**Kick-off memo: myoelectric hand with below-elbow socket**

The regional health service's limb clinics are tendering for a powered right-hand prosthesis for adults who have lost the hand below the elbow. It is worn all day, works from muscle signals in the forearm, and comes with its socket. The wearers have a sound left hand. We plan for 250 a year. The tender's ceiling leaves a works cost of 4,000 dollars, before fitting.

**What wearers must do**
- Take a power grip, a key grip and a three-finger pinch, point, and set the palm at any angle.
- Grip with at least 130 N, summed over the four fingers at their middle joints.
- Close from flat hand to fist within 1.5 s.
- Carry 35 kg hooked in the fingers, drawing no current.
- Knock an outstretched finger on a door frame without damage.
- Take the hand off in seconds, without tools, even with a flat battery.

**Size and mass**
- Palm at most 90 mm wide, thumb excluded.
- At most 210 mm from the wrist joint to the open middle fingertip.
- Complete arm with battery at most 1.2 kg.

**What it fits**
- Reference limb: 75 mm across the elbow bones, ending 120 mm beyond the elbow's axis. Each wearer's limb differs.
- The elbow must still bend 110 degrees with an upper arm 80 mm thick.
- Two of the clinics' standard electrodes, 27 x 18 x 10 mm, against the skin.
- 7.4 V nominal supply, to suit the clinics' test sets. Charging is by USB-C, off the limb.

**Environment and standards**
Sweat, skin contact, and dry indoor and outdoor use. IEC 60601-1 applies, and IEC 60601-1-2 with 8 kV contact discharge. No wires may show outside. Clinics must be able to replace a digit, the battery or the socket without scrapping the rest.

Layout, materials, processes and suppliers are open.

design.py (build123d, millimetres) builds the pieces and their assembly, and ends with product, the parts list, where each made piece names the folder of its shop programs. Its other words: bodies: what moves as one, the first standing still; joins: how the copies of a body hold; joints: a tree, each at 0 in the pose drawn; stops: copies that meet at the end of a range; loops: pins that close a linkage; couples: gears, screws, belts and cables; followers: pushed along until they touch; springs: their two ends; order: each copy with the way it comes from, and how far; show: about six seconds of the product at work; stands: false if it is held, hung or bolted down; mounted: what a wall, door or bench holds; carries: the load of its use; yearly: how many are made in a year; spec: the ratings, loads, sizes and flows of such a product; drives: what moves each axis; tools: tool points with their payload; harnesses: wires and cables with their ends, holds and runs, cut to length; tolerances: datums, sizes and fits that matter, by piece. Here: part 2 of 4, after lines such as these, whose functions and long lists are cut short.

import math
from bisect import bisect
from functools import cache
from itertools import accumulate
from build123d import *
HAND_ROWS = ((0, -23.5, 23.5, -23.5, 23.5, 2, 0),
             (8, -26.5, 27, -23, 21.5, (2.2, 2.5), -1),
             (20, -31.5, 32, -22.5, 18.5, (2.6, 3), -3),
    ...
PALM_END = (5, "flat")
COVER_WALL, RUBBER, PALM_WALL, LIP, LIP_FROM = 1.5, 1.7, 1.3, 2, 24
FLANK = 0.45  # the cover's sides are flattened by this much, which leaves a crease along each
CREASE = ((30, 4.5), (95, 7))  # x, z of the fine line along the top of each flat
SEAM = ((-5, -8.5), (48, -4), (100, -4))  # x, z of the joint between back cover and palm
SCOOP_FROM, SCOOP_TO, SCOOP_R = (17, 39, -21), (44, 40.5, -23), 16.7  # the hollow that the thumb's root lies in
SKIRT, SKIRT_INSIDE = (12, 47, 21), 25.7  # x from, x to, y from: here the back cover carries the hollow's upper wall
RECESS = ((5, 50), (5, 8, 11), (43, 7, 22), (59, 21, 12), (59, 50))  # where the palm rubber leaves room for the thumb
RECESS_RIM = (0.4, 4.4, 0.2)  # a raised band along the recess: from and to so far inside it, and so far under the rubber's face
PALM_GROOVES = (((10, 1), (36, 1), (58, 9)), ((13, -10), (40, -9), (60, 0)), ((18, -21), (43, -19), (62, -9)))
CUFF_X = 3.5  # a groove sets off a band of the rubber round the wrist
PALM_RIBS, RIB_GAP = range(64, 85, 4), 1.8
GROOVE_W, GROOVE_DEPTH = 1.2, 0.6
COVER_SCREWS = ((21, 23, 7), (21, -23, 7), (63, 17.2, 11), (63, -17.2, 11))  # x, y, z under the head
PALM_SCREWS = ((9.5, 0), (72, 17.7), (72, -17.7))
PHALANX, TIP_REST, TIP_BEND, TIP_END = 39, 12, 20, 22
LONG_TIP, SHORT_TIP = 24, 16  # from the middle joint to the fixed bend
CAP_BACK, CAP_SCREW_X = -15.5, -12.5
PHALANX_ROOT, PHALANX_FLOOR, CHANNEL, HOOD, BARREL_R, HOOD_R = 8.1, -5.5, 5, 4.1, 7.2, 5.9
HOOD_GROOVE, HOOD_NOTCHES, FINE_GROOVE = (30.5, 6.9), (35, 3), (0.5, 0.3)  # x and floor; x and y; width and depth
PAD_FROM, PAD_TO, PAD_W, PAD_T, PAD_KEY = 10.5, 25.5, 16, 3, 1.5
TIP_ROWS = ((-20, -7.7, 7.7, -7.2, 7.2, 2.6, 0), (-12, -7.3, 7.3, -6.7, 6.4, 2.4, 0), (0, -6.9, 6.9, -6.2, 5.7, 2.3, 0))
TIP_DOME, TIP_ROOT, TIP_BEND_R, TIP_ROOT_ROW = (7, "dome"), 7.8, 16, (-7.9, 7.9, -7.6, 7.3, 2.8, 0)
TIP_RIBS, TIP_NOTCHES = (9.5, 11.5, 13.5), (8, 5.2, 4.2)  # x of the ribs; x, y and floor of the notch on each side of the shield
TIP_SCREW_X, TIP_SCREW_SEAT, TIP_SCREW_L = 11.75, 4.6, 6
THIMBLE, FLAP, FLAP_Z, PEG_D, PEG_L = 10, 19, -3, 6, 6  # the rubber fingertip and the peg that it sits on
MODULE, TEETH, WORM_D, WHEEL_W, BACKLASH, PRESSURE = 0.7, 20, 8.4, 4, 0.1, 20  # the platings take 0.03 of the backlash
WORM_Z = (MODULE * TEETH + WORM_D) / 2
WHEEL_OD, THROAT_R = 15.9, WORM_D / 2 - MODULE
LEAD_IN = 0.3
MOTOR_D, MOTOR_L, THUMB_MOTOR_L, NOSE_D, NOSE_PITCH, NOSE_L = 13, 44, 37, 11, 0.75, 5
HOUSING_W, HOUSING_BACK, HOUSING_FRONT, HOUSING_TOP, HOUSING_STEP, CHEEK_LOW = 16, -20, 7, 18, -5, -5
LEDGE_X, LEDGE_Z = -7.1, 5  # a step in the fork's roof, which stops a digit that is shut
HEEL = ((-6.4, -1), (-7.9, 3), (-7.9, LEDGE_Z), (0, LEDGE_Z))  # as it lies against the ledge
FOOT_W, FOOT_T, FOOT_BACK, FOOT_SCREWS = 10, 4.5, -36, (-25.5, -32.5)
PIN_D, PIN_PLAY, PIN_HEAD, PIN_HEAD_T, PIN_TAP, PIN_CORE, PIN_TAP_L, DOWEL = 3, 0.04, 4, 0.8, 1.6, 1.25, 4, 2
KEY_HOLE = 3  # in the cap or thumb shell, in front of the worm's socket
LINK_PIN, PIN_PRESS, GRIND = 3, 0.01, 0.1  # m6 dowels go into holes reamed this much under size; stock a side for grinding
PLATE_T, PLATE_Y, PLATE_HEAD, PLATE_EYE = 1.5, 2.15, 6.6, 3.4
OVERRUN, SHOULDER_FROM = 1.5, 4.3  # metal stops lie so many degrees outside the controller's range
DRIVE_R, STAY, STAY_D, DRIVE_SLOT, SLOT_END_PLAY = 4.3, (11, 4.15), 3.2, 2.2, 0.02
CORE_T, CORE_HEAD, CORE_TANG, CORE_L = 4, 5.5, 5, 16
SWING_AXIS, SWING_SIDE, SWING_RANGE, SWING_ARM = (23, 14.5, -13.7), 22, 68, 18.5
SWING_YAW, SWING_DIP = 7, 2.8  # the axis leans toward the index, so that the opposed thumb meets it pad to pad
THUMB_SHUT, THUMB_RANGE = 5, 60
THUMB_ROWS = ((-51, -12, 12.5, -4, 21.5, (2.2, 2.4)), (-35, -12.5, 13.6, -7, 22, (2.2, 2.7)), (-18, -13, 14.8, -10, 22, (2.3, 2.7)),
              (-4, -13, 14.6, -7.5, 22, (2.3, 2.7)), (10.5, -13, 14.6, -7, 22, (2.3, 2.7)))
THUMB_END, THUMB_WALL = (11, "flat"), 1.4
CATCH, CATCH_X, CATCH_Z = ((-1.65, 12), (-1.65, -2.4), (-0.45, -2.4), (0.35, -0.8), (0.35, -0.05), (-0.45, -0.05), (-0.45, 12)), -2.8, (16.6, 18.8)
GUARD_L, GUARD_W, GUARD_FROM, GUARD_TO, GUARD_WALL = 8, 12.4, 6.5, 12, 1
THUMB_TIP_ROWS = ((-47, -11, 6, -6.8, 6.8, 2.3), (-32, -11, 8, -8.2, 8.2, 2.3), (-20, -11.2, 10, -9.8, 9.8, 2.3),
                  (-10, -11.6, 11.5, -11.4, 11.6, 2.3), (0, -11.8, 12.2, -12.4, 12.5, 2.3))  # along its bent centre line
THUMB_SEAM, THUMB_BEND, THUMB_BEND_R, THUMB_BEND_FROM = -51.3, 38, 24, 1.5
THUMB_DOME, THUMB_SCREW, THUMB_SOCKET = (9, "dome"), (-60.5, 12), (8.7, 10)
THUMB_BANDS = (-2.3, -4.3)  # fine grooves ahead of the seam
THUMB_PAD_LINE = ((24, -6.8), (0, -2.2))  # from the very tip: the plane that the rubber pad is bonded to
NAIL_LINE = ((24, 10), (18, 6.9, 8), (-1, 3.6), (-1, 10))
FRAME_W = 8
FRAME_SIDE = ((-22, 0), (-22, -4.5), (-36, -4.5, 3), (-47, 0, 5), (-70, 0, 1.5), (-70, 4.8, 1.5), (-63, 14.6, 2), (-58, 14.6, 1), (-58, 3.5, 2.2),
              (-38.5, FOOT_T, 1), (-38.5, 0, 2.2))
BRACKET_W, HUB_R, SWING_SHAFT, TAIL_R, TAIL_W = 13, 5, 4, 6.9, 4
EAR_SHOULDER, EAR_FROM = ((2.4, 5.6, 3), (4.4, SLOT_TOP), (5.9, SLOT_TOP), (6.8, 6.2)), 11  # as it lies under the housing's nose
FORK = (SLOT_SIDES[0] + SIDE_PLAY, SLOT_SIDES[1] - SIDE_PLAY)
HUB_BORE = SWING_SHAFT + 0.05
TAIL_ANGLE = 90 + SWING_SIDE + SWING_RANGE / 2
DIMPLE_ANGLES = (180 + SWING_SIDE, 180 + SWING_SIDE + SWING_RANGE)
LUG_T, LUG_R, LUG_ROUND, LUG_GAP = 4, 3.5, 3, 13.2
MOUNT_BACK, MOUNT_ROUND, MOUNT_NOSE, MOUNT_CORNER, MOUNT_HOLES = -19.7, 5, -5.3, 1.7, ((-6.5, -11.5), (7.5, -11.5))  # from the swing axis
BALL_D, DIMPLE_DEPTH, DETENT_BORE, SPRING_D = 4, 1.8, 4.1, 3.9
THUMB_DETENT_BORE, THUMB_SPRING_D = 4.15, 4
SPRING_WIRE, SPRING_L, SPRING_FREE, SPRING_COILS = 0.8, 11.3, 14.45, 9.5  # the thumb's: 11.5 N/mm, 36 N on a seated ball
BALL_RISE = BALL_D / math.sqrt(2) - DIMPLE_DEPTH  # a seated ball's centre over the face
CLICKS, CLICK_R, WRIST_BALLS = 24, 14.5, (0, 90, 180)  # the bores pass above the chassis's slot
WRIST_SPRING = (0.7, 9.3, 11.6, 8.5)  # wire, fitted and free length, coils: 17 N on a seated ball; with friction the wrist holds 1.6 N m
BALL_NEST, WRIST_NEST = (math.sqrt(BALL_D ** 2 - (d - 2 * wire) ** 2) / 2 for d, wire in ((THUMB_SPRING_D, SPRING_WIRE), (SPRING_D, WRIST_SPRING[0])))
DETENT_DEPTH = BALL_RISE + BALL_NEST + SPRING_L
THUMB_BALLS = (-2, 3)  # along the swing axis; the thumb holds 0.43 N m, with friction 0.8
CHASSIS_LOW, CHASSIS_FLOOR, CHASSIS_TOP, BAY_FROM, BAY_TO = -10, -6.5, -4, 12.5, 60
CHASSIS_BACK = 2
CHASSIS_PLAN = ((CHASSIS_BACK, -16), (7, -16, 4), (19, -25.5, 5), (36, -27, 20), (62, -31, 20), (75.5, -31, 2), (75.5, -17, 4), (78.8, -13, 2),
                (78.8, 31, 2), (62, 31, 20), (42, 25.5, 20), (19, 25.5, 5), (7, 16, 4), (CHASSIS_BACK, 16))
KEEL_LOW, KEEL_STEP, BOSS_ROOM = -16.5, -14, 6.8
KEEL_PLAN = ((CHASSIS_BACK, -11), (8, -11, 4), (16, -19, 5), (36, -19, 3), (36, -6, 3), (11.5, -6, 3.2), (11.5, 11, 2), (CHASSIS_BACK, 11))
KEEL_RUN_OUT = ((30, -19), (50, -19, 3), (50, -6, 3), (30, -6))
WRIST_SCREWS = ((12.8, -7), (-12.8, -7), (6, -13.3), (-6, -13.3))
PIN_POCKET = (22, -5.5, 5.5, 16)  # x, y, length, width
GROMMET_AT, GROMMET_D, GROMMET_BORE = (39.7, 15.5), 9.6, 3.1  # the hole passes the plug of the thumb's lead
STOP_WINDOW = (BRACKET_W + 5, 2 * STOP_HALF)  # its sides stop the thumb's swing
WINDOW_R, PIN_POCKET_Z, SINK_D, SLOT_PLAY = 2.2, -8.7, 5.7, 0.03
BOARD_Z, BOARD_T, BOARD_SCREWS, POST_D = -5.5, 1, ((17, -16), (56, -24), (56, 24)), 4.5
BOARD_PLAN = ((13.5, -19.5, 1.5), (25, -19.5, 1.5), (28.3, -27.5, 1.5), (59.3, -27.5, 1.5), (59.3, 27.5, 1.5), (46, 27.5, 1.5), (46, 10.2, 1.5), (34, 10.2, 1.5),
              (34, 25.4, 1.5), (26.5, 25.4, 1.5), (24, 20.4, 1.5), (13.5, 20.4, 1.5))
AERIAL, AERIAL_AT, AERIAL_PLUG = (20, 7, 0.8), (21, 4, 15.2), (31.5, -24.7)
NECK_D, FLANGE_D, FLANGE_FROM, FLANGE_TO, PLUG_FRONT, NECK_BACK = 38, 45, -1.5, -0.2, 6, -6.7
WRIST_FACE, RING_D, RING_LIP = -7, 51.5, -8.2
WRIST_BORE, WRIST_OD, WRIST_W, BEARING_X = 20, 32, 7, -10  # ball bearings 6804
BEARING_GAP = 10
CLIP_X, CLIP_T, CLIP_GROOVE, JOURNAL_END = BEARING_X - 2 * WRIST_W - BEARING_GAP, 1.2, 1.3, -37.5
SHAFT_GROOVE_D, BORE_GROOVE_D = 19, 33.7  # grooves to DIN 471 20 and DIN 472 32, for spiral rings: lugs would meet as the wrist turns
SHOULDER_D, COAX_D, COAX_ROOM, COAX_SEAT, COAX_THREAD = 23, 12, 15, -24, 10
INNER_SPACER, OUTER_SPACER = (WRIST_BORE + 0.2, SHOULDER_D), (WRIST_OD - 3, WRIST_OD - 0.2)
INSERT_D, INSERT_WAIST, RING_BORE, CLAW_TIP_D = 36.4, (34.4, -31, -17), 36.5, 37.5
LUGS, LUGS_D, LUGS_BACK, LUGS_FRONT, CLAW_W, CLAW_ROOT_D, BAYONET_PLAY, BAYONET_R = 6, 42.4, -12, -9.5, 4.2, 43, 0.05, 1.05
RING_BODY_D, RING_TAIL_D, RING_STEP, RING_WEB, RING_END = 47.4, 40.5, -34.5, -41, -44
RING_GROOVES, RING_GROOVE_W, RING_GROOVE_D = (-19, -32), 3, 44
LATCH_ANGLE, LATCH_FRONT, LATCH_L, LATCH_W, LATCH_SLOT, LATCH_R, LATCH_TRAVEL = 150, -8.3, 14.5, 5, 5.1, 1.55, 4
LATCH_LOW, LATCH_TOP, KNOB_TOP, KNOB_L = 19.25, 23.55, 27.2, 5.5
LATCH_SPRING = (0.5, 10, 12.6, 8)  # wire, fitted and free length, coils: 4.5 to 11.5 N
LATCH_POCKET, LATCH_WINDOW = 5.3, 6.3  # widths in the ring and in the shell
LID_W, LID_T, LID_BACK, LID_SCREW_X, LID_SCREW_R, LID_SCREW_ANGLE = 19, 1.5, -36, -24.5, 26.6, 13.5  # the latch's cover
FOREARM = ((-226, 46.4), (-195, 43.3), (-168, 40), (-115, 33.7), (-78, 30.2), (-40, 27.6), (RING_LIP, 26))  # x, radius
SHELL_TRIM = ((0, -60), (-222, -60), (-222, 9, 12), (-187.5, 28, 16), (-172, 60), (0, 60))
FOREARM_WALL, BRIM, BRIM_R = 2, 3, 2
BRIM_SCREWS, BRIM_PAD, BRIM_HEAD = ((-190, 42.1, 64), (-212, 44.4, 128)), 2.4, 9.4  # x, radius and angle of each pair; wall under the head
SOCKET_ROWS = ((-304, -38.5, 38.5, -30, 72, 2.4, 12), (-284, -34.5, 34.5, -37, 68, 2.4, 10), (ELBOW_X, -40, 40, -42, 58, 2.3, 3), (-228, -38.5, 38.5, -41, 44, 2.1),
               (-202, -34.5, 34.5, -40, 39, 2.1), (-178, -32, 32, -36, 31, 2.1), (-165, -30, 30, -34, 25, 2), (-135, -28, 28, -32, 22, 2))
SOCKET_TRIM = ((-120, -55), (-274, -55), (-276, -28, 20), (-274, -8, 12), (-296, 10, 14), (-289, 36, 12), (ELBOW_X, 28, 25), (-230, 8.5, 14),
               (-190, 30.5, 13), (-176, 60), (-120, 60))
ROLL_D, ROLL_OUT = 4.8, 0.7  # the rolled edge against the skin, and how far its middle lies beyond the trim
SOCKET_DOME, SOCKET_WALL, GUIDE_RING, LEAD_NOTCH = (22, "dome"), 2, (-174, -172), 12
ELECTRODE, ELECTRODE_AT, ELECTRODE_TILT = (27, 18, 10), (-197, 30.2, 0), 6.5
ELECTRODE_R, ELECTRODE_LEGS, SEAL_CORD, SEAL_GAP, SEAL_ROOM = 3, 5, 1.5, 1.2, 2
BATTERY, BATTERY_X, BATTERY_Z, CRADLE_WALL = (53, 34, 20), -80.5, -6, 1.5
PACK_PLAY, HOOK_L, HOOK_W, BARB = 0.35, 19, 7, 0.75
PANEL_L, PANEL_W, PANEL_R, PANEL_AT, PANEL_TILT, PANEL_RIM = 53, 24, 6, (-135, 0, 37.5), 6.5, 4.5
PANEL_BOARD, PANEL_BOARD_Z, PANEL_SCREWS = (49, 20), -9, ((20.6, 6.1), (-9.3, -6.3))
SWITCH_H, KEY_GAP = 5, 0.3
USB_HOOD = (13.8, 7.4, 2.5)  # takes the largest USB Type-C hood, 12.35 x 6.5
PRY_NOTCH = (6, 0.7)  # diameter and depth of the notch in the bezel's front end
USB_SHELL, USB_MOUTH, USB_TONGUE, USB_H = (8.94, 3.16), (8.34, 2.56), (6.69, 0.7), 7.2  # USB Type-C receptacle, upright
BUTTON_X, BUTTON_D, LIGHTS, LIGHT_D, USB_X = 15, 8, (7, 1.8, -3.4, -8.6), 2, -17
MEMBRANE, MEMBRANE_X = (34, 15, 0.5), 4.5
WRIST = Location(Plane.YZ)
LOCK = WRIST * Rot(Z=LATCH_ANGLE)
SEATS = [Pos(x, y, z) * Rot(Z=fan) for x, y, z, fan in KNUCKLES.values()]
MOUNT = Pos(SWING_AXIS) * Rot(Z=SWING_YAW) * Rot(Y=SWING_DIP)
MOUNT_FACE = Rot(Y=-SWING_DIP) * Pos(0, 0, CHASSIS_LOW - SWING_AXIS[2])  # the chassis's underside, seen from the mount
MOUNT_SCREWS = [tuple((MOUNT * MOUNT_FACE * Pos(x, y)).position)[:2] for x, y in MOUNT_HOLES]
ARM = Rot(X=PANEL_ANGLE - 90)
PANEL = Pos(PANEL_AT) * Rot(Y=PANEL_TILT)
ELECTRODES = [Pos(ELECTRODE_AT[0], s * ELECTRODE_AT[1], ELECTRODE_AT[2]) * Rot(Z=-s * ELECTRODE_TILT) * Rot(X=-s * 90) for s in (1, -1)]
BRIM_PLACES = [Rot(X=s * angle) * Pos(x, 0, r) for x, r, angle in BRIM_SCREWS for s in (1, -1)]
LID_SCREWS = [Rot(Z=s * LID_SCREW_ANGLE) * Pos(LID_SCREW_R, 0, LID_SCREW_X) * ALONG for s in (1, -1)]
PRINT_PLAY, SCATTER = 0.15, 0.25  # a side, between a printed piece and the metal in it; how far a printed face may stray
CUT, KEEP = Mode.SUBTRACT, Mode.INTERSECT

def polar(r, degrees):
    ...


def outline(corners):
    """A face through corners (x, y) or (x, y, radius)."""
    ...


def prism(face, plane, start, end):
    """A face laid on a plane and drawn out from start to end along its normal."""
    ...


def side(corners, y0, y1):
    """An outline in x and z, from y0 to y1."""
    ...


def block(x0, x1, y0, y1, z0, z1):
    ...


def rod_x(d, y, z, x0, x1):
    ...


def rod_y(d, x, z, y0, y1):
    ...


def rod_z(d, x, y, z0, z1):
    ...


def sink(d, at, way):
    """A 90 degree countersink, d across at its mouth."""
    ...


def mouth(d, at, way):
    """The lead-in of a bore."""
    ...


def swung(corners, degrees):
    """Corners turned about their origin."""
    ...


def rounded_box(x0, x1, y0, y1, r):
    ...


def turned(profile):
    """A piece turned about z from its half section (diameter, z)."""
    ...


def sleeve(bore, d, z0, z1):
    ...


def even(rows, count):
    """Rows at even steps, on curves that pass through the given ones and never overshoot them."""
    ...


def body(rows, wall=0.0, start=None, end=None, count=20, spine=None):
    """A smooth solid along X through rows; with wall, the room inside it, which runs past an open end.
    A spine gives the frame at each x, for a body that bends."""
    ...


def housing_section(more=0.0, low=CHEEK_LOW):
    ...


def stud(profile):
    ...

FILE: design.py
def make_phalanx_pad():
    with BuildPart() as p:
        with BuildSketch():
            RectangleRounded(PAD_TO - PAD_FROM, PAD_W, 3)
        extrude(amount=-PAD_T)
        fillet(p.edges().group_by(Axis.Z)[0], 2.4)
        with BuildSketch():
            with Locations((1, 0)):
                RectangleRounded(10, 2 * PLATE_Y - 0.3, 1)
        extrude(amount=PAD_KEY)
    return p.part


def tip_frame(length):
    """From the middle joint to the very end of a finger, past its fixed bend."""
    return Pos(length, 0, 0) * Rot(Y=TIP_BEND) * Pos(TIP_END, 0, 0)


def tip_spine(x):
    """The frame on a fingertip's centre line, -x from its end."""
    straight = min(-x, TIP_END - TIP_BEND_R * math.tan(math.radians(TIP_BEND / 2)))
    arc = min(-x - straight, math.radians(TIP_BEND) * TIP_BEND_R)
    return Pos(-straight, 0, -TIP_BEND_R) * Rot(Y=-math.degrees(arc / TIP_BEND_R)) * Pos(x + straight + arc, 0, TIP_BEND_R)


def tip_body(length, wall=0.0):
    return body(((4 - TIP_END - length, *TIP_ROOT_ROW), *TIP_ROWS), wall, end=TIP_DOME, count=26, spine=tip_spine)


def tip_pad_room():
    """What the rubber takes of a fingertip: a thimble, and a flap under the last joint."""
    return side(((-FLAP, -12), (2, -12), (2, 12), (-THIMBLE, 12), (-THIMBLE, FLAP_Z), (-FLAP, FLAP_Z)), -12, 12)


def tip_peg():
    return Solid.make_cone(PEG_D / 2, PEG_D / 2 - 0.5, PEG_L, Plane((-THIMBLE, 0, 0.3), z_dir=(1, 0, 0)))


def tip_shell(length):
    at, half = tip_frame(length), HOOD - 0.3
    with BuildPart() as p:
        add(at * tip_body(length))
        add(side(((TIP_ROOT, 15), (TIP_ROOT, -3.4), (TIP_ROOT + 7, -13), (-10, -13), (-10, 15)), -12, 12), mode=CUT)
        add(at * tip_pad_room(), mode=CUT)
        add(at * tip_peg())
        for x in TIP_RIBS:
            add(block(x, x + FINE_GROOVE[0], -12, 12, 1, 12) - at * tip_body(length, FINE_GROOVE[1]), mode=CUT)
        for s in (1, -1):
            add(rod_z(2.4, TIP_NOTCHES[0], s * TIP_NOTCHES[1], TIP_NOTCHES[2], 12), mode=CUT)
        # knuckle shield that runs inside the phalanx's hood
        with BuildSketch(Plane.XZ):
            Circle(CORE_HEAD)
            add(outline(((0, 0.4), (9, 0.4), (9, 9), (-3, 9))), mode=KEEP)
            add(outline(((2, 0.4), (TIP_ROOT + 1, 0.4), (TIP_ROOT + 1, 4.3), (2, 4.3))))
            Circle(PLATE_EYE + 0.5, mode=CUT)
        extrude(amount=half, both=True)
        # the screw draws the pocket's roof onto the tang; the room beside, under and ahead of the tang is filled with epoxy
        y, z = CORE_T / 2 + SCATTER, CORE_TANG / 2
        add(block(-8, TIP_ROOT - 0.8, -y, y, -8, 8), mode=CUT)
        add(block(0, CORE_L + 2 * SCATTER, -y, y, -z - 2 * SCATTER, z), mode=CUT)
        add(rod_z(2.1 + 2 * SCATTER, TIP_SCREW_X, 0, 0, 12), mode=CUT)
        add(rod_z(3.9 + 2 * SCATTER, TIP_SCREW_X, 0, TIP_SCREW_SEAT, 12), mode=CUT)
    return p.part


def make_tip_shell():
    return tip_shell(LONG_TIP)


def make_little_tip_shell():
    return tip_shell(SHORT_TIP)


def make_tip_pad():
    with BuildPart() as p:
        add(tip_body(LONG_TIP))
        add(tip_pad_room(), mode=KEEP)
        add(tip_peg(), mode=CUT)
    return p.part


# ---------------------------------------------------------------- thumb
def bracket_section():
    """Seen along the swing axis: hub, stop tail and the fork for the wheel."""
    top = SWING_ARM + BRACKET_W / 2
    with BuildSketch() as s:
        Circle(HUB_R)
        Rectangle(TAIL_W, TAIL_R, align=(Align.CENTER, Align.MIN), rotation=-TAIL_ANGLE)
        fillet([v for v in s.vertices() if abs(math.hypot(v.X, v.Y) - HUB_R) < 0.01 and v.Y < -1], 2.1)
        add(outline(((-HUB_R, 0), (HUB_R, 0), (HUB_R, 8, 4), (FORK[1], EAR_FROM), (FORK[1], top), (FORK[0], top), (FORK[0], EAR_FROM), (-HUB_R, 8, 4))))
        with Locations((0, top)):
            SlotCenterToCenter(BRACKET_W + WHEEL_OD, WHEEL_W + 0.2, rotation=90, mode=CUT)
    return s.sketch.face()


def on_hub(r, angle, x=0):
    """A point r from the swing axis, so many degrees round from the bracket's arm."""
    return (x, *polar(r, 90 - angle))


def hub_dimples():
    return [(on_hub(HUB_R, angle, -x), on_hub(-1, angle)) for angle in DIMPLE_ANGLES for x in THUMB_BALLS]


def bracket_side():
    """Seen along the thumb's pin: each ear has a heel that stops the shut thumb, and a shoulder that stops the open one."""
    half = BRACKET_W / 2
    heel, shoulder = swung(HEEL[1:3], OVERRUN - THUMB_SHUT), swung(EAR_SHOULDER, -THUMB_SHUT - THUMB_RANGE - OVERRUN)
    top = swung(((3.5, LEDGE_Z, 3),), OVERRUN - THUMB_SHUT)
    ear = [(x, z + SWING_ARM, *r) for x, z, *r in ((-half, 0, 4), *heel, *top, *shoulder, (half, -5.5, 2.5))]
    return [(-half, -TAIL_R - 2), *ear, (half, -TAIL_R - 2)]


def make_swing_bracket():
    half = BRACKET_W / 2
    with BuildPart() as p:
        with BuildSketch(Plane.YZ):
            add(bracket_section())
        extrude(amount=BRACKET_W, both=True)
        add(side(bracket_side(), -BRACKET_W, BRACKET_W), mode=KEEP)
        add(rod_x(HUB_BORE, 0, 0, -half, half), mode=CUT)
        add(mouth(HUB_BORE, (half, 0, 0), (-1, 0, 0)), mode=CUT)
        add(rod_y(PIN_D, 0, SWING_ARM, *FORK), mode=CUT)
        add(mouth(PIN_D, (0, FORK[0], SWING_ARM), (0, 1, 0)), mode=CUT)
        add(rod_y(DOWEL - PIN_PRESS, 0, SWING_ARM - DRIVE_R, *FORK), mode=CUT)
        add(mouth(DOWEL - PIN_PRESS, (0, FORK[1], SWING_ARM - DRIVE_R), (0, -1, 0)), mode=CUT)
        for place, inward in hub_dimples():
            add(sink(2 * DIMPLE_DEPTH, place, inward), mode=CUT)
    return p.part


def make_lead_guard():
    """A tunnel on the bracket's arm that covers the thumb's lead between palm and thumb."""
    def plan(inset):
        x0, x1, y = -BRACKET_W / 2 - GUARD_L + inset, -BRACKET_W / 2 - inset, GUARD_W / 2 - inset
        return outline(((x0, -y, 3.5 - inset), (x1, -y), (x1, y), (x0, y, 3.5 - inset)))

    with BuildPart() as p:
        with BuildSketch(Plane.XY.offset(GUARD_FROM)):
            add(plan(0))
            add(plan(GUARD_WALL), mode=CUT)
        extrude(amount=GUARD_TO - GUARD_FROM)
        fillet([edge for face in p.faces().filter_by(Axis.Z) for edge in face.inner_wires()[0].edges()], 0.4)
    return p.part


def mount_plan():
    outer, inner = LUG_GAP / 2 + LUG_T, LUG_GAP / 2
    with BuildSketch() as s:
        add(outline(((-outer, MOUNT_BACK, MOUNT_ROUND), (outer, MOUNT_BACK, MOUNT_ROUND), (outer, LUG_R), (inner, LUG_R), (inner, MOUNT_NOSE),
                     (-inner, MOUNT_NOSE), (-inner, LUG_R), (-outer, LUG_R))))
        with Locations(*((k * (inner - 1.15), MOUNT_NOSE + 1.15) for k in (1, -1))):  # the cutter runs into the corners
            Circle(MOUNT_CORNER, mode=CUT)
    return s.sketch.face()


def make_thumb_mount():
    """Its origin lies on the swing axis; its top is a wedge, which gives the axis its dip."""
    half = LUG_GAP / 2 + LUG_T
    with BuildPart() as p:
        with BuildSketch(Plane.YZ):
            add(outline(((MOUNT_BACK, -LUG_R), (LUG_R, -LUG_R, LUG_ROUND), (LUG_R, 2 * LUG_R), (MOUNT_BACK, 2 * LUG_R))))
        extrude(amount=half + 1, both=True)
        add(prism(mount_plan(), Plane.XY, -LUG_R, 2 * LUG_R), mode=KEEP)
        split(bisect_by=Plane(MOUNT_FACE), keep=Keep.BOTTOM)
        for at in MOUNT_HOLES:
            add(MOUNT_FACE * rod_z(2.5, *at, -10, 1), mode=CUT)
        add(rod_x(SWING_SHAFT - PIN_PRESS, 0, 0, -half, half), mode=CUT)
        add(mouth(SWING_SHAFT - PIN_PRESS, (-half, 0, 0), (1, 0, 0)), mode=CUT)
        for x in THUMB_BALLS:
            add(rod_y(THUMB_DETENT_BORE, x, 0, -HUB_R - DETENT_DEPTH, 0), mode=CUT)
    return p.part


def make_thumb_frame():
    with BuildPart() as p:
        with BuildSketch(Plane.XZ):
            add(outline(FRAME_SIDE))
            with Locations(THUMB_SCREW):
                Circle(1, mode=CUT)
        extrude(amount=FRAME_W / 2, both=True)
        for x in FOOT_SCREWS:
            add(rod_z(2.7, x, 0, -5, 1), mode=CUT)
            add(sink(SINK_D, (x, 0, FRAME_SIDE[1][1]), (0, 0, 1)), mode=CUT)
    return p.part


@cache
def thumb_sleeve():
    seam, (z, r), half = THUMB_ROWS[0][0], THUMB_SOCKET, HOUSING_W / 2
    with BuildPart() as inside:
        # a saddle on the housing, with a peg in each of its screw holes
        add(block(CAP_SCREW_X - 1.5, CAP_SCREW_X + 1.5, -20, 20, WORM_Z - 3, 25))
        add(prism(housing_section(PRINT_PLAY), Plane.YZ, HOUSING_BACK, 0), mode=CUT)
        for s in (1, -1):
            add(rod_y(1.5, CAP_SCREW_X, WORM_Z, s * (half - 1.8), s * (half + 1)))
        add(rod_x(30, 0, z, seam, seam + 2.5) & block(seam, 0, -20, 20, z - 4, z + 4))
        add(body(THUMB_ROWS, THUMB_WALL / 2, end=THUMB_END, count=26), mode=KEEP)
        add(rod_x(2 * r - 0.2, 0, z, seam - 3.5, seam) & block(2 * seam, 0, -20, 20, z - 4, z + 4))  # tongues under the tip
        add(rod_x(2 * r - 2.4, 0, z, seam - 4, seam + 3), mode=CUT)
        add(rod_x(MOTOR_D + 2 * PRINT_PLAY, 0, WORM_Z, seam - 4, seam + 3), mode=CUT)
    with BuildPart() as p:
        add(body(THUMB_ROWS, end=THUMB_END, count=26))
        add(body(THUMB_ROWS, THUMB_WALL, end=THUMB_END, count=26), mode=CUT)
        add(inside.part)
        # mouth for the bracket and the motor's lead
        add(side(((-15, -12), (14, -12), (14, 2.6), (4, 6.3), (-15, 0)), -half - 0.3, half + 0.3), mode=CUT)
        add(rod_x(KEY_HOLE, 0, WORM_Z, HOUSING_FRONT, 12), mode=CUT)  # lets a key into the worm's nose
    return p.part


def thumb_catch(turn):
    """One of the two hooks that snap the halves together over the worm; a bent pick through the mouth pushes it off its mate."""
    return Pos(CATCH_X, 0, 0) * Rot(Z=turn) * prism(outline(CATCH), Plane.XY, *CATCH_Z) & body(THUMB_ROWS, THUMB_WALL / 2, end=THUMB_END, count=26)


def make_thumb_back_half():
    with BuildPart() as p:
        add(thumb_sleeve())
        split(bisect_by=Plane.XZ, keep=Keep.BOTTOM)
        add(thumb_catch(0))
    return p.part


def make_thumb_palm_half():
    with BuildPart() as p:
        add(thumb_sleeve())
        split(bisect_by=Plane.XZ, keep=Keep.TOP)
        add(thumb_catch(180))
    return p.part


def thumb_spine(x):
    """The frame on the thumb tip's centre line, -x from the seam."""
    straight = min(-x, THUMB_BEND_FROM)
    arc = min(-x - straight, math.radians(THUMB_BEND) * THUMB_BEND_R)
    centre = Pos(THUMB_SEAM - straight, 0, THUMB_SOCKET[0] - THUMB_BEND_R)
    return centre * Rot(Y=-math.degrees(arc / THUMB_BEND_R)) * Pos(x + straight + arc, 0, THUMB_BEND_R)


THUMB_TIP = thumb_spine(THUMB_TIP_ROWS[0][0])


def thumb_tip_body(wall=0.0):
    return body(THUMB_TIP_ROWS, wall, start=THUMB_DOME, count=26, spine=thumb_spine)


def thumb_pad_plane():
    """The face that the thumb's pad is bonded to; its normal points into the rubber."""
    (x0, z0), (x1, z1) = THUMB_PAD_LINE
    return Plane(THUMB_TIP * Location(Plane((x0, 0, z0), x_dir=(x1 - x0, 0, z1 - z0), z_dir=(z0 - z1, 0, x1 - x0))))


def thumb_pad_key():
    return Solid.make_cone(3, 2.6, 1.5, Plane((11, -2, 0), z_dir=(0, 0, -1)))


def make_thumb_tip():
    (z, r), half = THUMB_SOCKET, FRAME_W / 2 + PRINT_PLAY
    with BuildPart() as p:
        add(thumb_tip_body())
        add(thumb_pad_plane() * block(0, 40, -20, 20, 0, 20), mode=CUT)
        add(thumb_pad_plane() * thumb_pad_key(), mode=CUT)
        add(THUMB_TIP * side(NAIL_LINE, -20, 20), mode=CUT)
        for x in THUMB_BANDS:
            add(thumb_spine(x) * block(0, FINE_GROOVE[0], -15, 15, -15, 15) - thumb_tip_body(FINE_GROOVE[1]), mode=CUT)
        add(rod_x(MOTOR_D + 0.5, 0, WORM_Z, HOUSING_BACK - THUMB_MOTOR_L - 1.1, -50), mode=CUT)
        add(rod_x(2 * r, 0, z, THUMB_SEAM - 3.5, -50), mode=CUT)
        add(side(((-50, -0.1), (-70.3, -0.1), (-70.3, 5), (-63.2, 14.7), (-50, 14.7)), -half, half), mode=CUT)
        add(rod_y(2.3, *THUMB_SCREW, -20, 20), mode=CUT)
        for s in (1, -1):
            add(rod_y(4.2, *THUMB_SCREW, s * 8.3, s * 20), mode=CUT)
    return p.part


def make_thumb_pad():
    with BuildPart() as p:
        add(thumb_pad_plane().to_local_coords(thumb_tip_body()))
        add(block(0, 40, -20, 20, 0, 20), mode=KEEP)
        add(thumb_pad_key())
    return p.part


# ---------------------------------------------------------------- palm
def seat_face():
    half, back = FOOT_W / 2 + 0.05, FOOT_BACK - 2.5
    return outline(((back, -half, WINDOW_R), (0, -half), (0, half), (back, half, WINDOW_R)))


def stop_window():
    length, width = STOP_WINDOW
    return Pos(SWING_AXIS[:2]) * Rot(Z=SWING_YAW) * rounded_box(-length / 2, length / 2, -width / 2, width / 2, WINDOW_R)


def keel_plan():
    """The keel and the root, with a bay for the palm's rear boss."""
    with BuildSketch() as s:
        add(outline(KEEL_PLAN))
        SlotCenterPoint((PALM_SCREWS[0][0] + 3, PALM_SCREWS[0][1]), PALM_SCREWS[0], BOSS_ROOM, mode=CUT)
    return s.sketch.face()

def make_chassis():
    with BuildPart() as p:
        with BuildSketch(Plane.XY.offset(CHASSIS_LOW)):
            add(outline(CHASSIS_PLAN))
            add(stop_window(), mode=CUT)
            with Locations(GROMMET_AT):
                Circle(GROMMET_D / 2, mode=CUT)
        extrude(amount=CHASSIS_TOP - CHASSIS_LOW)
        add(prism(keel_plan(), Plane.XY, KEEL_LOW, CHASSIS_LOW))
        add(prism(outline(KEEL_RUN_OUT), Plane.XY, KEEL_STEP, CHASSIS_LOW))
        # bay and posts for the main board
        add(block(BAY_FROM, BAY_TO, -40, 40, CHASSIS_FLOOR, 0), mode=CUT)
        for at in BOARD_SCREWS:
            add(rod_z(POST_D, *at, CHASSIS_FLOOR, BOARD_Z))
            add(rod_z(2, *at, CHASSIS_LOW - 1, 0), mode=CUT)
            add(rod_z(1.6, *at, CHASSIS_LOW - 2, 0), mode=CUT)
        with BuildSketch(Plane.XY.offset(CHASSIS_FLOOR)):
            with Locations(PIN_POCKET[:2]):
                RectangleRounded(*PIN_POCKET[2:], WINDOW_R)
        extrude(amount=PIN_POCKET_Z - CHASSIS_FLOOR, mode=CUT)
        # a seat and two countersunk screws for each finger module
        for seat in SEATS:
            add(prism(seat_face(), Plane(seat), 0, 10), mode=CUT)
        for at in foot_screws():
            add(rod_z(2.7, *at, CHASSIS_LOW, 0), mode=CUT)
            add(sink(SINK_D, (*at, CHASSIS_LOW), (0, 0, 1)), mode=CUT)
        for at in MOUNT_SCREWS:
            add(rod_z(2.7, *at, CHASSIS_LOW, 0), mode=CUT)
            add(sink(SINK_D, (*at, CHASSIS_FLOOR), (0, 0, -1)), mode=CUT)
        for cx, cy, _ in COVER_SCREWS:
            add(rod_z(2, cx, cy, CHASSIS_LOW, 0), mode=CUT)
        for at in PALM_SCREWS:
            add(rod_z(2.2, *at, CHASSIS_LOW, 0), mode=CUT)
            add(rod_z(4.2, *at, CHASSIS_TOP - 1, 0), mode=CUT)
        for at in WRIST_SCREWS:
            add(rod_x(3, *at, CHASSIS_BACK, CHASSIS_BACK + 7), mode=CUT)
            add(rod_x(2.5, *at, CHASSIS_BACK, CHASSIS_BACK + 8), mode=CUT)
    return p.part


def foot_screws():
    return [tuple((seat * Pos(x, 0, 0)).position)[:2] for seat in SEATS for x in FOOT_SCREWS]


def below_seam(more=0.0):
    return side((*((x, z + more) for x, z in SEAM), (SEAM[-1][0], -40), (SEAM[0][0], -40)), -60, 60)


def scoop(more=0.0):
    way, r = Vector(SCOOP_TO) - Vector(SCOOP_FROM), SCOOP_R + more
    with BuildPart() as p:
        with BuildSketch(Plane((Vector(SCOOP_FROM) + Vector(SCOOP_TO)) / 2, x_dir=way, z_dir=way.cross(Vector(0, 1, -1)))):
            SlotCenterToCenter(way.length, 2 * r)
            Rectangle(100, 50, align=(Align.CENTER, Align.MIN), mode=KEEP)
        revolve(axis=Axis(SCOOP_FROM, way))
    return p.part


def skirt_room(more=0.0):
    return block(SKIRT[0] - more, SKIRT[1] + more, SKIRT[2], 60, CHASSIS_LOW - 0.8 - more, 0)


def cap_room():
    """What the covers leave free round a knuckle cap."""
    return side(((CAP_BACK - 0.3, 12), (CAP_BACK - 0.3, 1.2), (-6.6, -8.1), (12, -8.1), (12, 12)), -14, 14)


def cover_flanks():
    """The cover's plan, a little narrower than the hand; the flats run out toward the wrist."""
    rows = [(x, y0, y1, FLANK * min(1, (x - 16) / 10)) for x, y0, y1, *_ in even(HAND_ROWS, 20)]
    right, left = [(x, y0 + flat) for x, y0, _, flat in rows], [(x, y1 - flat) for x, _, y1, flat in rows]
    with BuildPart() as p:
        with BuildSketch():
            with BuildLine():
                Spline(*right)
                Spline(*left)
                Polyline(right[0], (-10, 0), left[0])
                Polyline(right[-1], (100, 0), left[-1])
            make_face()
        extrude(amount=30, both=True)
    return p.part


def make_back_cover():
    with BuildPart() as posts:
        for x, y, z in COVER_SCREWS:
            add(rod_z(4.2, x, y, CHASSIS_TOP if x > BAY_TO else CHASSIS_FLOOR, z))
            add(rod_z(6.2, x, y, z - 1.5, 25))
        for seat in SEATS:
            add(seat * rod_x(MOTOR_D + 2 * PRINT_PLAY, 0, WORM_Z, HOUSING_BACK - MOTOR_L, HOUSING_BACK), mode=CUT)
            add(seat * block(HOUSING_BACK - MOTOR_L, HOUSING_BACK, -MOTOR_D / 2 - 0.1, MOTOR_D / 2 + 0.1, 0, WORM_Z), mode=CUT)
        add(Pos(AERIAL_AT) * block(-AERIAL[1] / 2, AERIAL[1] / 2, -AERIAL[0] / 2, AERIAL[0] / 2, 0, 8))  # a flat for the aerial
        add(body(HAND_ROWS, COVER_WALL / 2), mode=KEEP)
    with BuildPart() as skirt:
        add(scoop(PALM_WALL))
        add(skirt_room(-0.2), mode=KEEP)
        split(bisect_by=Plane.XZ.offset(-SKIRT_INSIDE), keep=Keep.BOTTOM)
        add(SEATS[0] * block(HOUSING_BACK - MOTOR_L - 0.3, 0, -9, MOTOR_D / 2 + 0.2, -9, 9), mode=CUT)  # passes the index motor
        add(body(HAND_ROWS, COVER_WALL / 2), mode=KEEP)
    with BuildPart() as p:
        add(body(HAND_ROWS))
        add(cover_flanks(), mode=KEEP)
        add(side((*CREASE, *((x, z + FINE_GROOVE[0]) for x, z in CREASE[::-1])), -50, 50) - body(HAND_ROWS, FINE_GROOVE[1]), mode=CUT)
        add(body(HAND_ROWS, COVER_WALL), mode=CUT)
        add(below_seam(0.2) - skirt_room(-0.2), mode=CUT)
        add(posts.part)
        add(skirt.part)
        add(scoop(), mode=CUT)
        for x, y, z in COVER_SCREWS:
            add(rod_z(2.3, x, y, CHASSIS_LOW, z), mode=CUT)
            add(rod_z(4.1, x, y, z, 25), mode=CUT)
        # the front edge is scalloped round the four caps
        back = CAP_BACK - 0.3
        for k, seat in enumerate(SEATS):
            left = ((back, 16), (12, 16)) if k == 0 else ((back, 5, 6), (back + 4.5, 10.5), (12, 10.5))
            right = ((12, -16), (back, -16)) if k == 3 else ((12, -10.5), (back + 4.5, -10.5), (back, -5, 6))
            add(seat * prism(outline((*left, *right)), Plane.XY, -10, 30), mode=CUT)
            add(seat * prism(outline(((-9.4, -10), (9.4, -10), (9.4, 19.8, 7), (-9.4, 19.8, 7))), Plane.YZ, back + 0.1, 12), mode=CUT)
    return p.part


def palm_body(wall=0.0):
    return body(HAND_ROWS, wall, end=PALM_END, count=44)


def recess_rim():
    near, far, under = RECESS_RIM
    with BuildPart() as p:
        with BuildSketch(Plane.XY.offset(CHASSIS_LOW - 2)):
            add(Face(outline(RECESS).outer_wire().offset_2d(-near)))
            add(Face(outline(RECESS).outer_wire().offset_2d(-far)), mode=CUT)
        extrude(amount=-20)
        add(palm_body(under), mode=KEEP)
    return p.part


def make_palm_shell():
    with BuildPart() as room:
        add(palm_body(RUBBER + PALM_WALL))
        add(scoop(PALM_WALL), mode=CUT)
        for at in PALM_SCREWS:
            add(rod_z(6.4, *at, -30, CHASSIS_LOW), mode=CUT)
    with BuildPart() as p:
        add(palm_body(RUBBER))
        add(recess_rim())
        add(scoop(), mode=CUT)
        add(room.part, mode=CUT)
        add(below_seam() + (below_seam(LIP) & block(LIP_FROM, 100, -60, 60, -40, 0)), mode=KEEP)  # its rim is a lip inside the back cover
        add(rod_x(NECK_D + 0.4, 0, 0, -1, PLUG_FRONT + 0.2), mode=CUT)
        add(block(-2, 0, -30, 30, -30, 0), mode=CUT)
        for at in PALM_SCREWS:
            add(rod_z(3, *at, CHASSIS_LOW - 5, CHASSIS_LOW), mode=CUT)
        # slot for the swing bracket and the thumb's lead
        add(MOUNT * prism(outline(((-7.8, -6.8, 2), (15, -6.8, 2), (15, 30), (-7.8, 30))), Plane.XY, -16, 14), mode=CUT)
        add(skirt_room(), mode=CUT)
        for seat in SEATS:
            add(seat * cap_room(), mode=CUT)
            add(seat * block(HOUSING_BACK, 0, -10, 10, -0.3, 12), mode=CUT)
    return p.part


def palm_grooves():
    """Three long creases in the palm, ribs across it under the fingers, and the cuff's groove."""
    with BuildPart() as p:
        with BuildSketch(Plane.XY.offset(-30)):
            for points in PALM_GROOVES:
                SlotArc(Edge.make_three_point_arc(*points), GROOVE_W)
            with Locations(*((x, 0) for x in PALM_RIBS)):
                SlotOverall(64, RIB_GAP, rotation=90)
        extrude(amount=20)
        add(block(CUFF_X, CUFF_X + FINE_GROOVE[0], -18, 18, -30, -10))
        add(palm_body(GROOVE_DEPTH), mode=CUT)
    return p.part


def palm_pad_zone():
    """The rubber lies below the seam, clear of the thumb and the knuckles."""
    with BuildPart() as p:
        add(below_seam())
        add(prism(outline(RECESS), Plane.XY, -50, 0), mode=CUT)
        for seat in SEATS:
            add(seat * cap_room(), mode=CUT)
    return p.part


def make_palm_pad():
    with BuildPart() as p:
        add(palm_body())
        add(palm_pad_zone(), mode=KEEP)
        add(palm_body(RUBBER - 0.05), mode=CUT)
        add(palm_grooves(), mode=CUT)
    return p.part


def make_main_board():
    with BuildPart() as p:
        with BuildSketch():
            add(outline(BOARD_PLAN))
            with Locations(*BOARD_SCREWS):
                Circle(1.1, mode=CUT)
        extrude(amount=BOARD_T)
    return p.part


# ---------------------------------------------------------------- wrist (turned about z, which is the hand's X)
PLUG_OUTSIDE = ((WRIST_BORE - 0.6, JOURNAL_END), (WRIST_BORE, JOURNAL_END + 0.6), (WRIST_BORE, BEARING_X), (SHOULDER_D, BEARING_X), (SHOULDER_D, NECK_BACK),
                (NECK_D - 0.8, NECK_BACK), (NECK_D, NECK_BACK + 0.4), (NECK_D, FLANGE_FROM), (FLANGE_D, FLANGE_FROM), (FLANGE_D, FLANGE_TO))
PLUG_SPIGOT = ((NECK_D, FLANGE_TO), (NECK_D, PLUG_FRONT - 0.5), (NECK_D - 1, PLUG_FRONT))
INSERT_OUTSIDE = ((INSERT_D - 1.4, JOURNAL_END), (INSERT_D, JOURNAL_END + 1), (INSERT_D, LUGS_BACK), (LUGS_D - 2 * LEAD_IN, LUGS_BACK), (LUGS_D, LUGS_BACK + LEAD_IN),
                  (LUGS_D, LUGS_FRONT), (INSERT_D, LUGS_FRONT), (INSERT_D, WRIST_FACE))
INSERT_INSIDE = ((WRIST_OD + 0.6, JOURNAL_END), (WRIST_OD, JOURNAL_END + 0.6), (WRIST_OD, BEARING_X), (WRIST_OD - 3, BEARING_X),
                 (WRIST_OD - 3, LUGS_FRONT), (SHOULDER_D + 1, LUGS_FRONT), (SHOULDER_D + 1, WRIST_FACE))
RING_OUTSIDE = ((RING_TAIL_D - 1, RING_END), (RING_TAIL_D, RING_END + 0.5), (RING_TAIL_D, RING_STEP), (RING_BODY_D - 1, RING_STEP), (RING_BODY_D, RING_STEP + 0.5),
                (RING_BODY_D, RING_LIP), (RING_D, RING_LIP), (RING_D, WRIST_FACE))
RING_INSIDE = ((CLAW_TIP_D + 2 * LEAD_IN, WRIST_FACE), (CLAW_TIP_D, WRIST_FACE - LEAD_IN), (CLAW_TIP_D, LUGS_BACK), (RING_BORE, LUGS_BACK - 0.5),
               (RING_BORE, RING_WEB))
LATCH_BACK, LATCH_FLOOR = LATCH_FRONT - LATCH_L, LATCH_LOW - 0.05
LATCH_SEAT, KNOB_STOP = LATCH_BACK - LATCH_SPRING[1], LATCH_FRONT - KNOB_L - LATCH_TRAVEL
WRIST_DETENT_END = WRIST_FACE + BALL_RISE + WRIST_NEST + WRIST_SPRING[1]
WRIST_SCREW_SEAT, WRIST_SCREW_HOLE, WRIST_COUNTERBORE = -2, 3.4, 6  # for M3 cap screws to ISO 4762


def make_wrist_plug():
    with BuildPart() as p:
        add(turned((*PLUG_OUTSIDE, *PLUG_SPIGOT, (COAX_ROOM, PLUG_FRONT), (COAX_ROOM, COAX_SEAT), (COAX_D, COAX_SEAT), (COAX_D, JOURNAL_END))))
        add(sleeve(SHAFT_GROOVE_D, WRIST_OD, CLIP_X - CLIP_GROOVE, CLIP_X), mode=CUT)
        add(block(-25, 25, KEEL_LOW - SLOT_PLAY, CHASSIS_TOP + SLOT_PLAY, CHASSIS_BACK, PLUG_FRONT), mode=CUT)  # slot that clocks the chassis
        for at in WRIST_SCREWS:
            add(rod_z(WRIST_SCREW_HOLE, *at, NECK_BACK, PLUG_FRONT), mode=CUT)
            add(rod_z(WRIST_COUNTERBORE, *at, NECK_BACK, WRIST_SCREW_SEAT), mode=CUT)
        for angle in WRIST_BALLS:
            add(rod_z(DETENT_BORE, *polar(CLICK_R, angle), NECK_BACK, WRIST_DETENT_END), mode=CUT)
    return p.part


def lug_notches():
    """Between the insert's lugs: the ring's claws pass through them, and the latch drops into one."""
    return [Rot(Z=360 * k / LUGS) * rounded_box(INSERT_D / 2 + 0.01, RING_D / 2, -LATCH_SLOT / 2, LATCH_SLOT / 2, BAYONET_R) for k in range(LUGS)]


def make_coupling_insert():
    waist, back, front = INSERT_WAIST
    with BuildPart() as p:
        add(turned((*INSERT_OUTSIDE, *INSERT_INSIDE[::-1])))
        add(sleeve(waist, LUGS_D, back, front), mode=CUT)
        add(sleeve(WRIST_BORE, BORE_GROOVE_D, CLIP_X - CLIP_GROOVE, CLIP_X), mode=CUT)
        for k in range(CLICKS):
            add(sink(2 * DIMPLE_DEPTH, (*polar(CLICK_R, 360 * k / CLICKS), WRIST_FACE), (0, 0, -1)), mode=CUT)
        for notch in lug_notches():
            add(prism(notch, Plane.XY, LUGS_BACK, LUGS_FRONT), mode=CUT)
    return p.part


def ring_mouth():
    """The opening that the insert's lugs pass, between six claws."""
    with BuildSketch() as s:
        Circle(CLAW_ROOT_D / 2)
        with PolarLocations(CLAW_ROOT_D / 2, LUGS, start_angle=180 / LUGS):
            Rectangle(CLAW_ROOT_D - RING_BORE + 2, CLAW_W, mode=CUT)
        fillet([v for v in s.vertices() if abs(math.hypot(v.X, v.Y) - CLAW_ROOT_D / 2) < 0.01 and abs(v.Y) > 1], BAYONET_R)
    return s.sketch.face()


def latch_plan(width, back, front=LATCH_FRONT):
    return rounded_box(-width / 2, width / 2, back, front, LATCH_R)


def latch_pocket():
    """The spring's end seats in its round corners."""
    return latch_plan(LATCH_POCKET, LATCH_SEAT - 0.2)


def make_wrist_ring():
    with BuildPart() as p:
        add(turned((*RING_OUTSIDE, *RING_INSIDE, (COAX_THREAD, RING_WEB), (COAX_THREAD, RING_END))))
        add(rod_z(CLAW_ROOT_D, 0, 0, LUGS_BACK - BAYONET_PLAY, LUGS_FRONT + BAYONET_PLAY), mode=CUT)
        add(prism(ring_mouth(), Plane.XY, LUGS_FRONT, WRIST_FACE), mode=CUT)
        add(prism(latch_pocket(), Plane.YZ, LATCH_FLOOR, RING_D), mode=CUT)  # holds a silicone plug while the ring is bonded
        for z in RING_GROOVES:
            add(sleeve(RING_GROOVE_D, RING_D, z, z + RING_GROOVE_W), mode=CUT)  # keys for the adhesive
        for place in LID_SCREWS:
            add(place * rod_z(2, 0, 0, -10, 0), mode=CUT)  # tapped right through, so that a tap clears them of adhesive
    return p.part


def make_wrist_latch():
    """A lug pushes it back as the hand goes in; when the hand is turned, it springs into the next notch."""
    with BuildPart() as p:
        add(prism(latch_plan(LATCH_W, LATCH_BACK), Plane.YZ, LATCH_LOW, LATCH_TOP))
        add(prism(latch_plan(LATCH_W, LATCH_FRONT - KNOB_L), Plane.YZ, LATCH_TOP, KNOB_TOP))
    return p.part


def make_inner_spacer():
    return sleeve(*INNER_SPACER, 0, BEARING_GAP)


def make_outer_spacer():
    return sleeve(*OUTER_SPACER, 0, BEARING_GAP)


def coil(wire, length, *_, d=SPRING_D):
    return sleeve(d - 2 * wire, d, 0, length)


def make_detent_spring():
    return coil(SPRING_WIRE, SPRING_L, d=THUMB_SPRING_D)


def make_wrist_spring():
    return coil(*WRIST_SPRING)


def make_latch_spring():
    return coil(*LATCH_SPRING)


# ---------------------------------------------------------------- forearm
@cache
def forearm_body(wall=0.0):
    points = [(x, r - wall) for x, r in FOREARM]
    with BuildPart() as p:
        with BuildSketch(Plane.XZ.rotated((180, 0, 0))):
            with BuildLine():
                Spline(*points)
                Polyline(points[-1], (points[-1][0], 0), (points[0][0], 0), points[0])
            make_face()
        revolve(axis=Axis.X)
    return p.part


def panel_prism(inset, z0, z1):
    length, width, r = PANEL_L / 2 - inset, PANEL_W / 2 - inset, max(PANEL_R - inset, 1)
    return prism(outline(((-length, -width, r), (length, -width, r), (length, width, r), (-length, width, r))), Plane.XY, z0, z1)


def forearm_room():
    """The inside of the shell; it ends in the seat of the wrist ring."""
    with BuildPart() as p:
        add(forearm_body(FOREARM_WALL))
        add(WRIST * turned(((RING_BODY_D + 0.3, RING_STEP), (RING_D, RING_STEP - 4), (RING_D, RING_LIP), (RING_BODY_D + 0.3, RING_LIP))), mode=CUT)
    return p.part


def panel_window():
    return Pos(PANEL_AT) * Pos(-0.3, 0, 0) * panel_prism(1.3, -12, 25)


def latch_lid(more=0.0):
    """The plan of the latch's cover, from the end of the knob's travel back, drawn out through the shell."""
    half = LID_W / 2 + more
    return prism(rounded_box(-half, half, LID_BACK - more, KNOB_STOP + more, 3 + more), Plane.YZ, LATCH_LOW, RING_D)


def make_latch_cover():
    """Flush in the shell: its rib keeps latch and spring in their pocket and stops the knob. With it off, both lift out."""
    half, arm = LATCH_WINDOW / 2 - 2 * SCATTER, LOCK.inverse() * ARM
    with BuildPart() as p:
        add(latch_lid())
        add(arm * forearm_body(LID_T), mode=CUT)
        add(prism(outline(((-half, KNOB_STOP), (half, KNOB_STOP), (half, LATCH_SEAT, LATCH_R), (-half, LATCH_SEAT, LATCH_R))), Plane.YZ, LATCH_TOP + 2 * SCATTER, RING_D))
        add(arm * forearm_body(), mode=KEEP)
        for place in LID_SCREWS:
            add(place * rod_z(2 + 2 * SCATTER, 0, 0, -3, 0), mode=CUT)
            add(place * rod_z(PIN_HEAD + 2 * SCATTER, 0, 0, 0, 2), mode=CUT)
    return p.part


def make_forearm_shell():
    """Its scooped end is springy: four pads, parallel to the axis, ride onto the socket's bosses and give to the scatter of both prints."""
    lock = ARM.inverse() * LOCK
    with BuildPart() as p:
        add(forearm_body())
        add(forearm_room(), mode=CUT)
        for place in BRIM_PLACES:
            add(place * side(((-12, 1), (-6, -BRIM_PAD), (7, -BRIM_PAD), (7, 1)), -6, 6) & forearm_body(FOREARM_WALL / 2))
            add(place * rod_z(4 + 4 * SCATTER, 0, 0, -5, 0), mode=CUT)
            add(place * rod_z(BRIM_HEAD + 4 * SCATTER, 0, 0, 0, 3), mode=CUT)
        add(side(SHELL_TRIM, -55, 55), mode=KEEP)
        add(panel_window(), mode=CUT)
        # the latch's pocket slides in along an open slot, clear of the adhesive, and stays open to the outside
        add(lock * prism(latch_plan(LATCH_WINDOW, LATCH_SEAT - 1, 0), Plane.YZ, LATCH_LOW, RING_D), mode=CUT)
        add(lock * latch_lid(2 * SCATTER) - forearm_body(LID_T), mode=CUT)
        for place in LID_SCREWS:
            add(lock * place * rod_z(2 + 2 * SCATTER, 0, 0, -5, 0), mode=CUT)
    return p.part


def electrode_plan(more):
    x, y = ELECTRODE[0] / 2 + more, ELECTRODE[1] / 2 + more
    return rounded_box(-x, x, -y, y, ELECTRODE_R + more)


def beyond(trim, more):
    """What a trim line keeps, and so much more."""
    return prism(Face(outline(trim).outer_wire().offset_2d(more)), Plane.XZ, -55, 55)


def socket_body(wall=0.0):
    return body(SOCKET_ROWS, wall, end=SOCKET_DOME, count=30)


def socket_flange():
    """It lands on the shell's edge and closes the gap between shell and socket."""
    with BuildPart() as p:
        add(forearm_body())
        add(beyond(SHELL_TRIM, BRIM), mode=KEEP)
        skin = p.faces().sort_by(SortBy.AREA)[-1]
        fillet([edge for edge in skin.edges() if edge.center().X < GUIDE_RING[0]], BRIM_R)
        add(side(SHELL_TRIM, -55, 55), mode=CUT)
    return p.part


def rolled_edge():
    """A bead along one side of the brim, from the point of the elbow to its crease."""
    cut = Shell(beyond(SOCKET_TRIM, ROLL_OUT).faces()) & (socket_body() & block(-320, 0, -60, 0, -80, 80)).solid()
    rim = Wire([edge for edge in cut.edges().filter_by(GeomType.BSPLINE) if edge.center().Y < -0.1])
    points = [rim @ (k / 40) for k in range(41)][::1 if (rim @ 0).X < (rim @ 1).X else -1]
    path = Edge.make_spline(points, [(0, -1, 0), (0, 1, 0)], scale=False)
    ring = Wire([Edge.make_circle(ROLL_D / 2, start_angle=a, end_angle=a + 120) for a in (0, 120, 240)])
    spots = [(path @ (k / 48), path % (k / 48)) for k in range(49)]
    return Solid.make_loft([Plane(p, x_dir=along.cross(Vector(0, p.Y, p.Z)).cross(along), z_dir=along) * ring for p, along in spots])


def make_inner_socket():
    """Its wings spring over the elbow bones with 30 N and its back cups the point of the elbow, so that it hangs on the limb without straps.
    Four screws, far apart, clamp the shell to its bosses and pass pull and bending (210 N each under the rated load); the ring only guides it in."""
    bead = rolled_edge()
    with BuildPart() as p:
        add(socket_body())
        add(side(SOCKET_TRIM, -55, 55), mode=KEEP)
        add(socket_flange())
        add((forearm_body(FOREARM_WALL + 2 * SCATTER) & block(*GUIDE_RING, -50, 50, -50, 50)) - block(-200, 0, -50, 50, -LEAD_NOTCH / 2, LEAD_NOTCH / 2))
        for place in BRIM_PLACES:
            add(place * stud(((10, -13), (10, -BRIM_PAD - 0.6), (8.8, -BRIM_PAD))))
        for place in ELECTRODES:
            add(place * prism(electrode_plan(3), Plane.XY, 0, ELECTRODE_LEGS))
        add(socket_body(SOCKET_WALL), mode=CUT)
        add(bead)
        mirror(bead, about=Plane.XZ)
        for place in BRIM_PLACES:
            add(place * rod_z(5, 0, 0, -BRIM_PAD - 4.2, 0), mode=CUT)
        for place in ELECTRODES:
            add(place * prism(electrode_plan(PRINT_PLAY), Plane.XY, -8, 12), mode=CUT)
            add(place * prism(electrode_plan(SEAL_GAP), Plane.XY, ELECTRODE_LEGS - SEAL_ROOM, 12), mode=CUT)  # gland of the O-ring
    return p.part


def make_battery_cradle():
    """A pocket for the pack, on four runners that are bonded to the shell; a hook keeps the pack in."""
    length, width, height = BATTERY
    back, front = BATTERY_X - length / 2, BATTERY_X + length / 2
    y, z = width / 2 + PACK_PLAY, height / 2 + PACK_PLAY
    with BuildPart() as p:
        for s in (1, -1):
            add(block(back + 8, front + CRADLE_WALL, -40, 40, s * 7 - 1, s * 7 + 1))
        add(Pos(0, 0, -BATTERY_Z) * forearm_body(FOREARM_WALL + 0.05), mode=KEEP)
        add(block(back + 8, front + CRADLE_WALL, -y - CRADLE_WALL, y + CRADLE_WALL, -z - CRADLE_WALL, z + CRADLE_WALL))
        add(block(back, front, -y, y, -z, z), mode=CUT)
        add(block(back, back + HOOK_L, -y - CRADLE_WALL, 0, -HOOK_W / 2 - 1, HOOK_W / 2 + 1), mode=CUT)
        catch, tip = back - PACK_PLAY, BARB - width / 2
        with BuildSketch():
            add(outline(((back + HOOK_L, -y), (catch, -y), (catch, tip), (catch - 0.6, tip), (catch - 3, -y - 0.3), (catch - 3, -y - CRADLE_WALL),
                         (back + HOOK_L, -y - CRADLE_WALL))))
        extrude(amount=HOOK_W / 2, both=True)
        with BuildSketch():
            with Locations((BATTERY_X + 4, 0)):
                RectangleRounded(length - 22, width - 12, 5)
        extrude(amount=-height, mode=CUT)
    return p.part


def membrane_face():
    length, width, _ = MEMBRANE
    return outline([(MEMBRANE_X + sx * length / 2, sy * width / 2, 3) for sx, sy in ((-1, -1), (1, -1), (1, 1), (-1, 1))])


def make_panel_bezel():
    top = PANEL_BOARD_Z + BOARD_T
    with BuildPart() as p:
        add(panel_prism(0, -PANEL_RIM, 0))
        fillet(p.edges().group_by(Axis.Z)[-1], 1.2)
        add(PANEL.inverse() * forearm_body(), mode=CUT)  # the rim sits on the shell like a saddle
        add(rod_z(PRY_NOTCH[0], (PANEL_L + PRY_NOTCH[0]) / 2 - PRY_NOTCH[1], 0, -PANEL_RIM, 1), mode=CUT)
        add(panel_prism(1.5, top, -1))
        add(panel_prism(2.7, top, -2), mode=CUT)
        add(prism(membrane_face(), Plane.XY, -MEMBRANE[2], 1), mode=CUT)
        for at in PANEL_SCREWS:
            add(rod_z(4.6, *at, top, -2))
            add(rod_z(1.7, *at, top, -2), mode=CUT)
        add(rod_z(BUTTON_D - 1, BUTTON_X, 0, -3, 1), mode=CUT)
        for x in LIGHTS:
            add(rod_z(LIGHT_D + 0.2, x, 0, -3, 1), mode=CUT)
        # mouth of the USB-C receptacle, in a hollow for the plug's hood
        with BuildSketch():
            with Locations((USB_X, 0)):
                RectangleRounded(*USB_HOOD, rotation=90)
        extrude(amount=-0.8, mode=CUT)
        with BuildSketch():
            with Locations((USB_X, 0)):
                SlotOverall(USB_SHELL[0] + 0.5, USB_SHELL[1] + 0.5, rotation=90)
        extrude(amount=-3, mode=CUT)
    return p.part


def make_panel_membrane():
    with BuildPart() as p:
        with BuildSketch():
            add(membrane_face())
            with Locations((BUTTON_X, 0)):
                Circle(BUTTON_D / 2 + 0.15, mode=CUT)
            with Locations(*((x, 0) for x in LIGHTS)):
                Circle(LIGHT_D / 2 + 0.1, mode=CUT)
        extrude(amount=MEMBRANE[2])
    return p.part


def make_power_key():
    """A rubber key: its rim is bonded to the bezel, and its stem presses the switch on the board."""
    stem = PANEL_BOARD_Z + BOARD_T + SWITCH_H + KEY_GAP
    return turned(((0, stem), (3, stem), (3.2, -MEMBRANE[2]), (BUTTON_D, -MEMBRANE[2]), (BUTTON_D, 0.1), (BUTTON_D - 1, 0.5), (0, 0.5)))


def make_panel_board():
    with BuildPart() as p:
        with BuildSketch():
            RectangleRounded(*PANEL_BOARD, PANEL_R - 2)
            with Locations(*PANEL_SCREWS):
                Circle(1.1, mode=CUT)
        extrude(amount=BOARD_T)
    return p.part
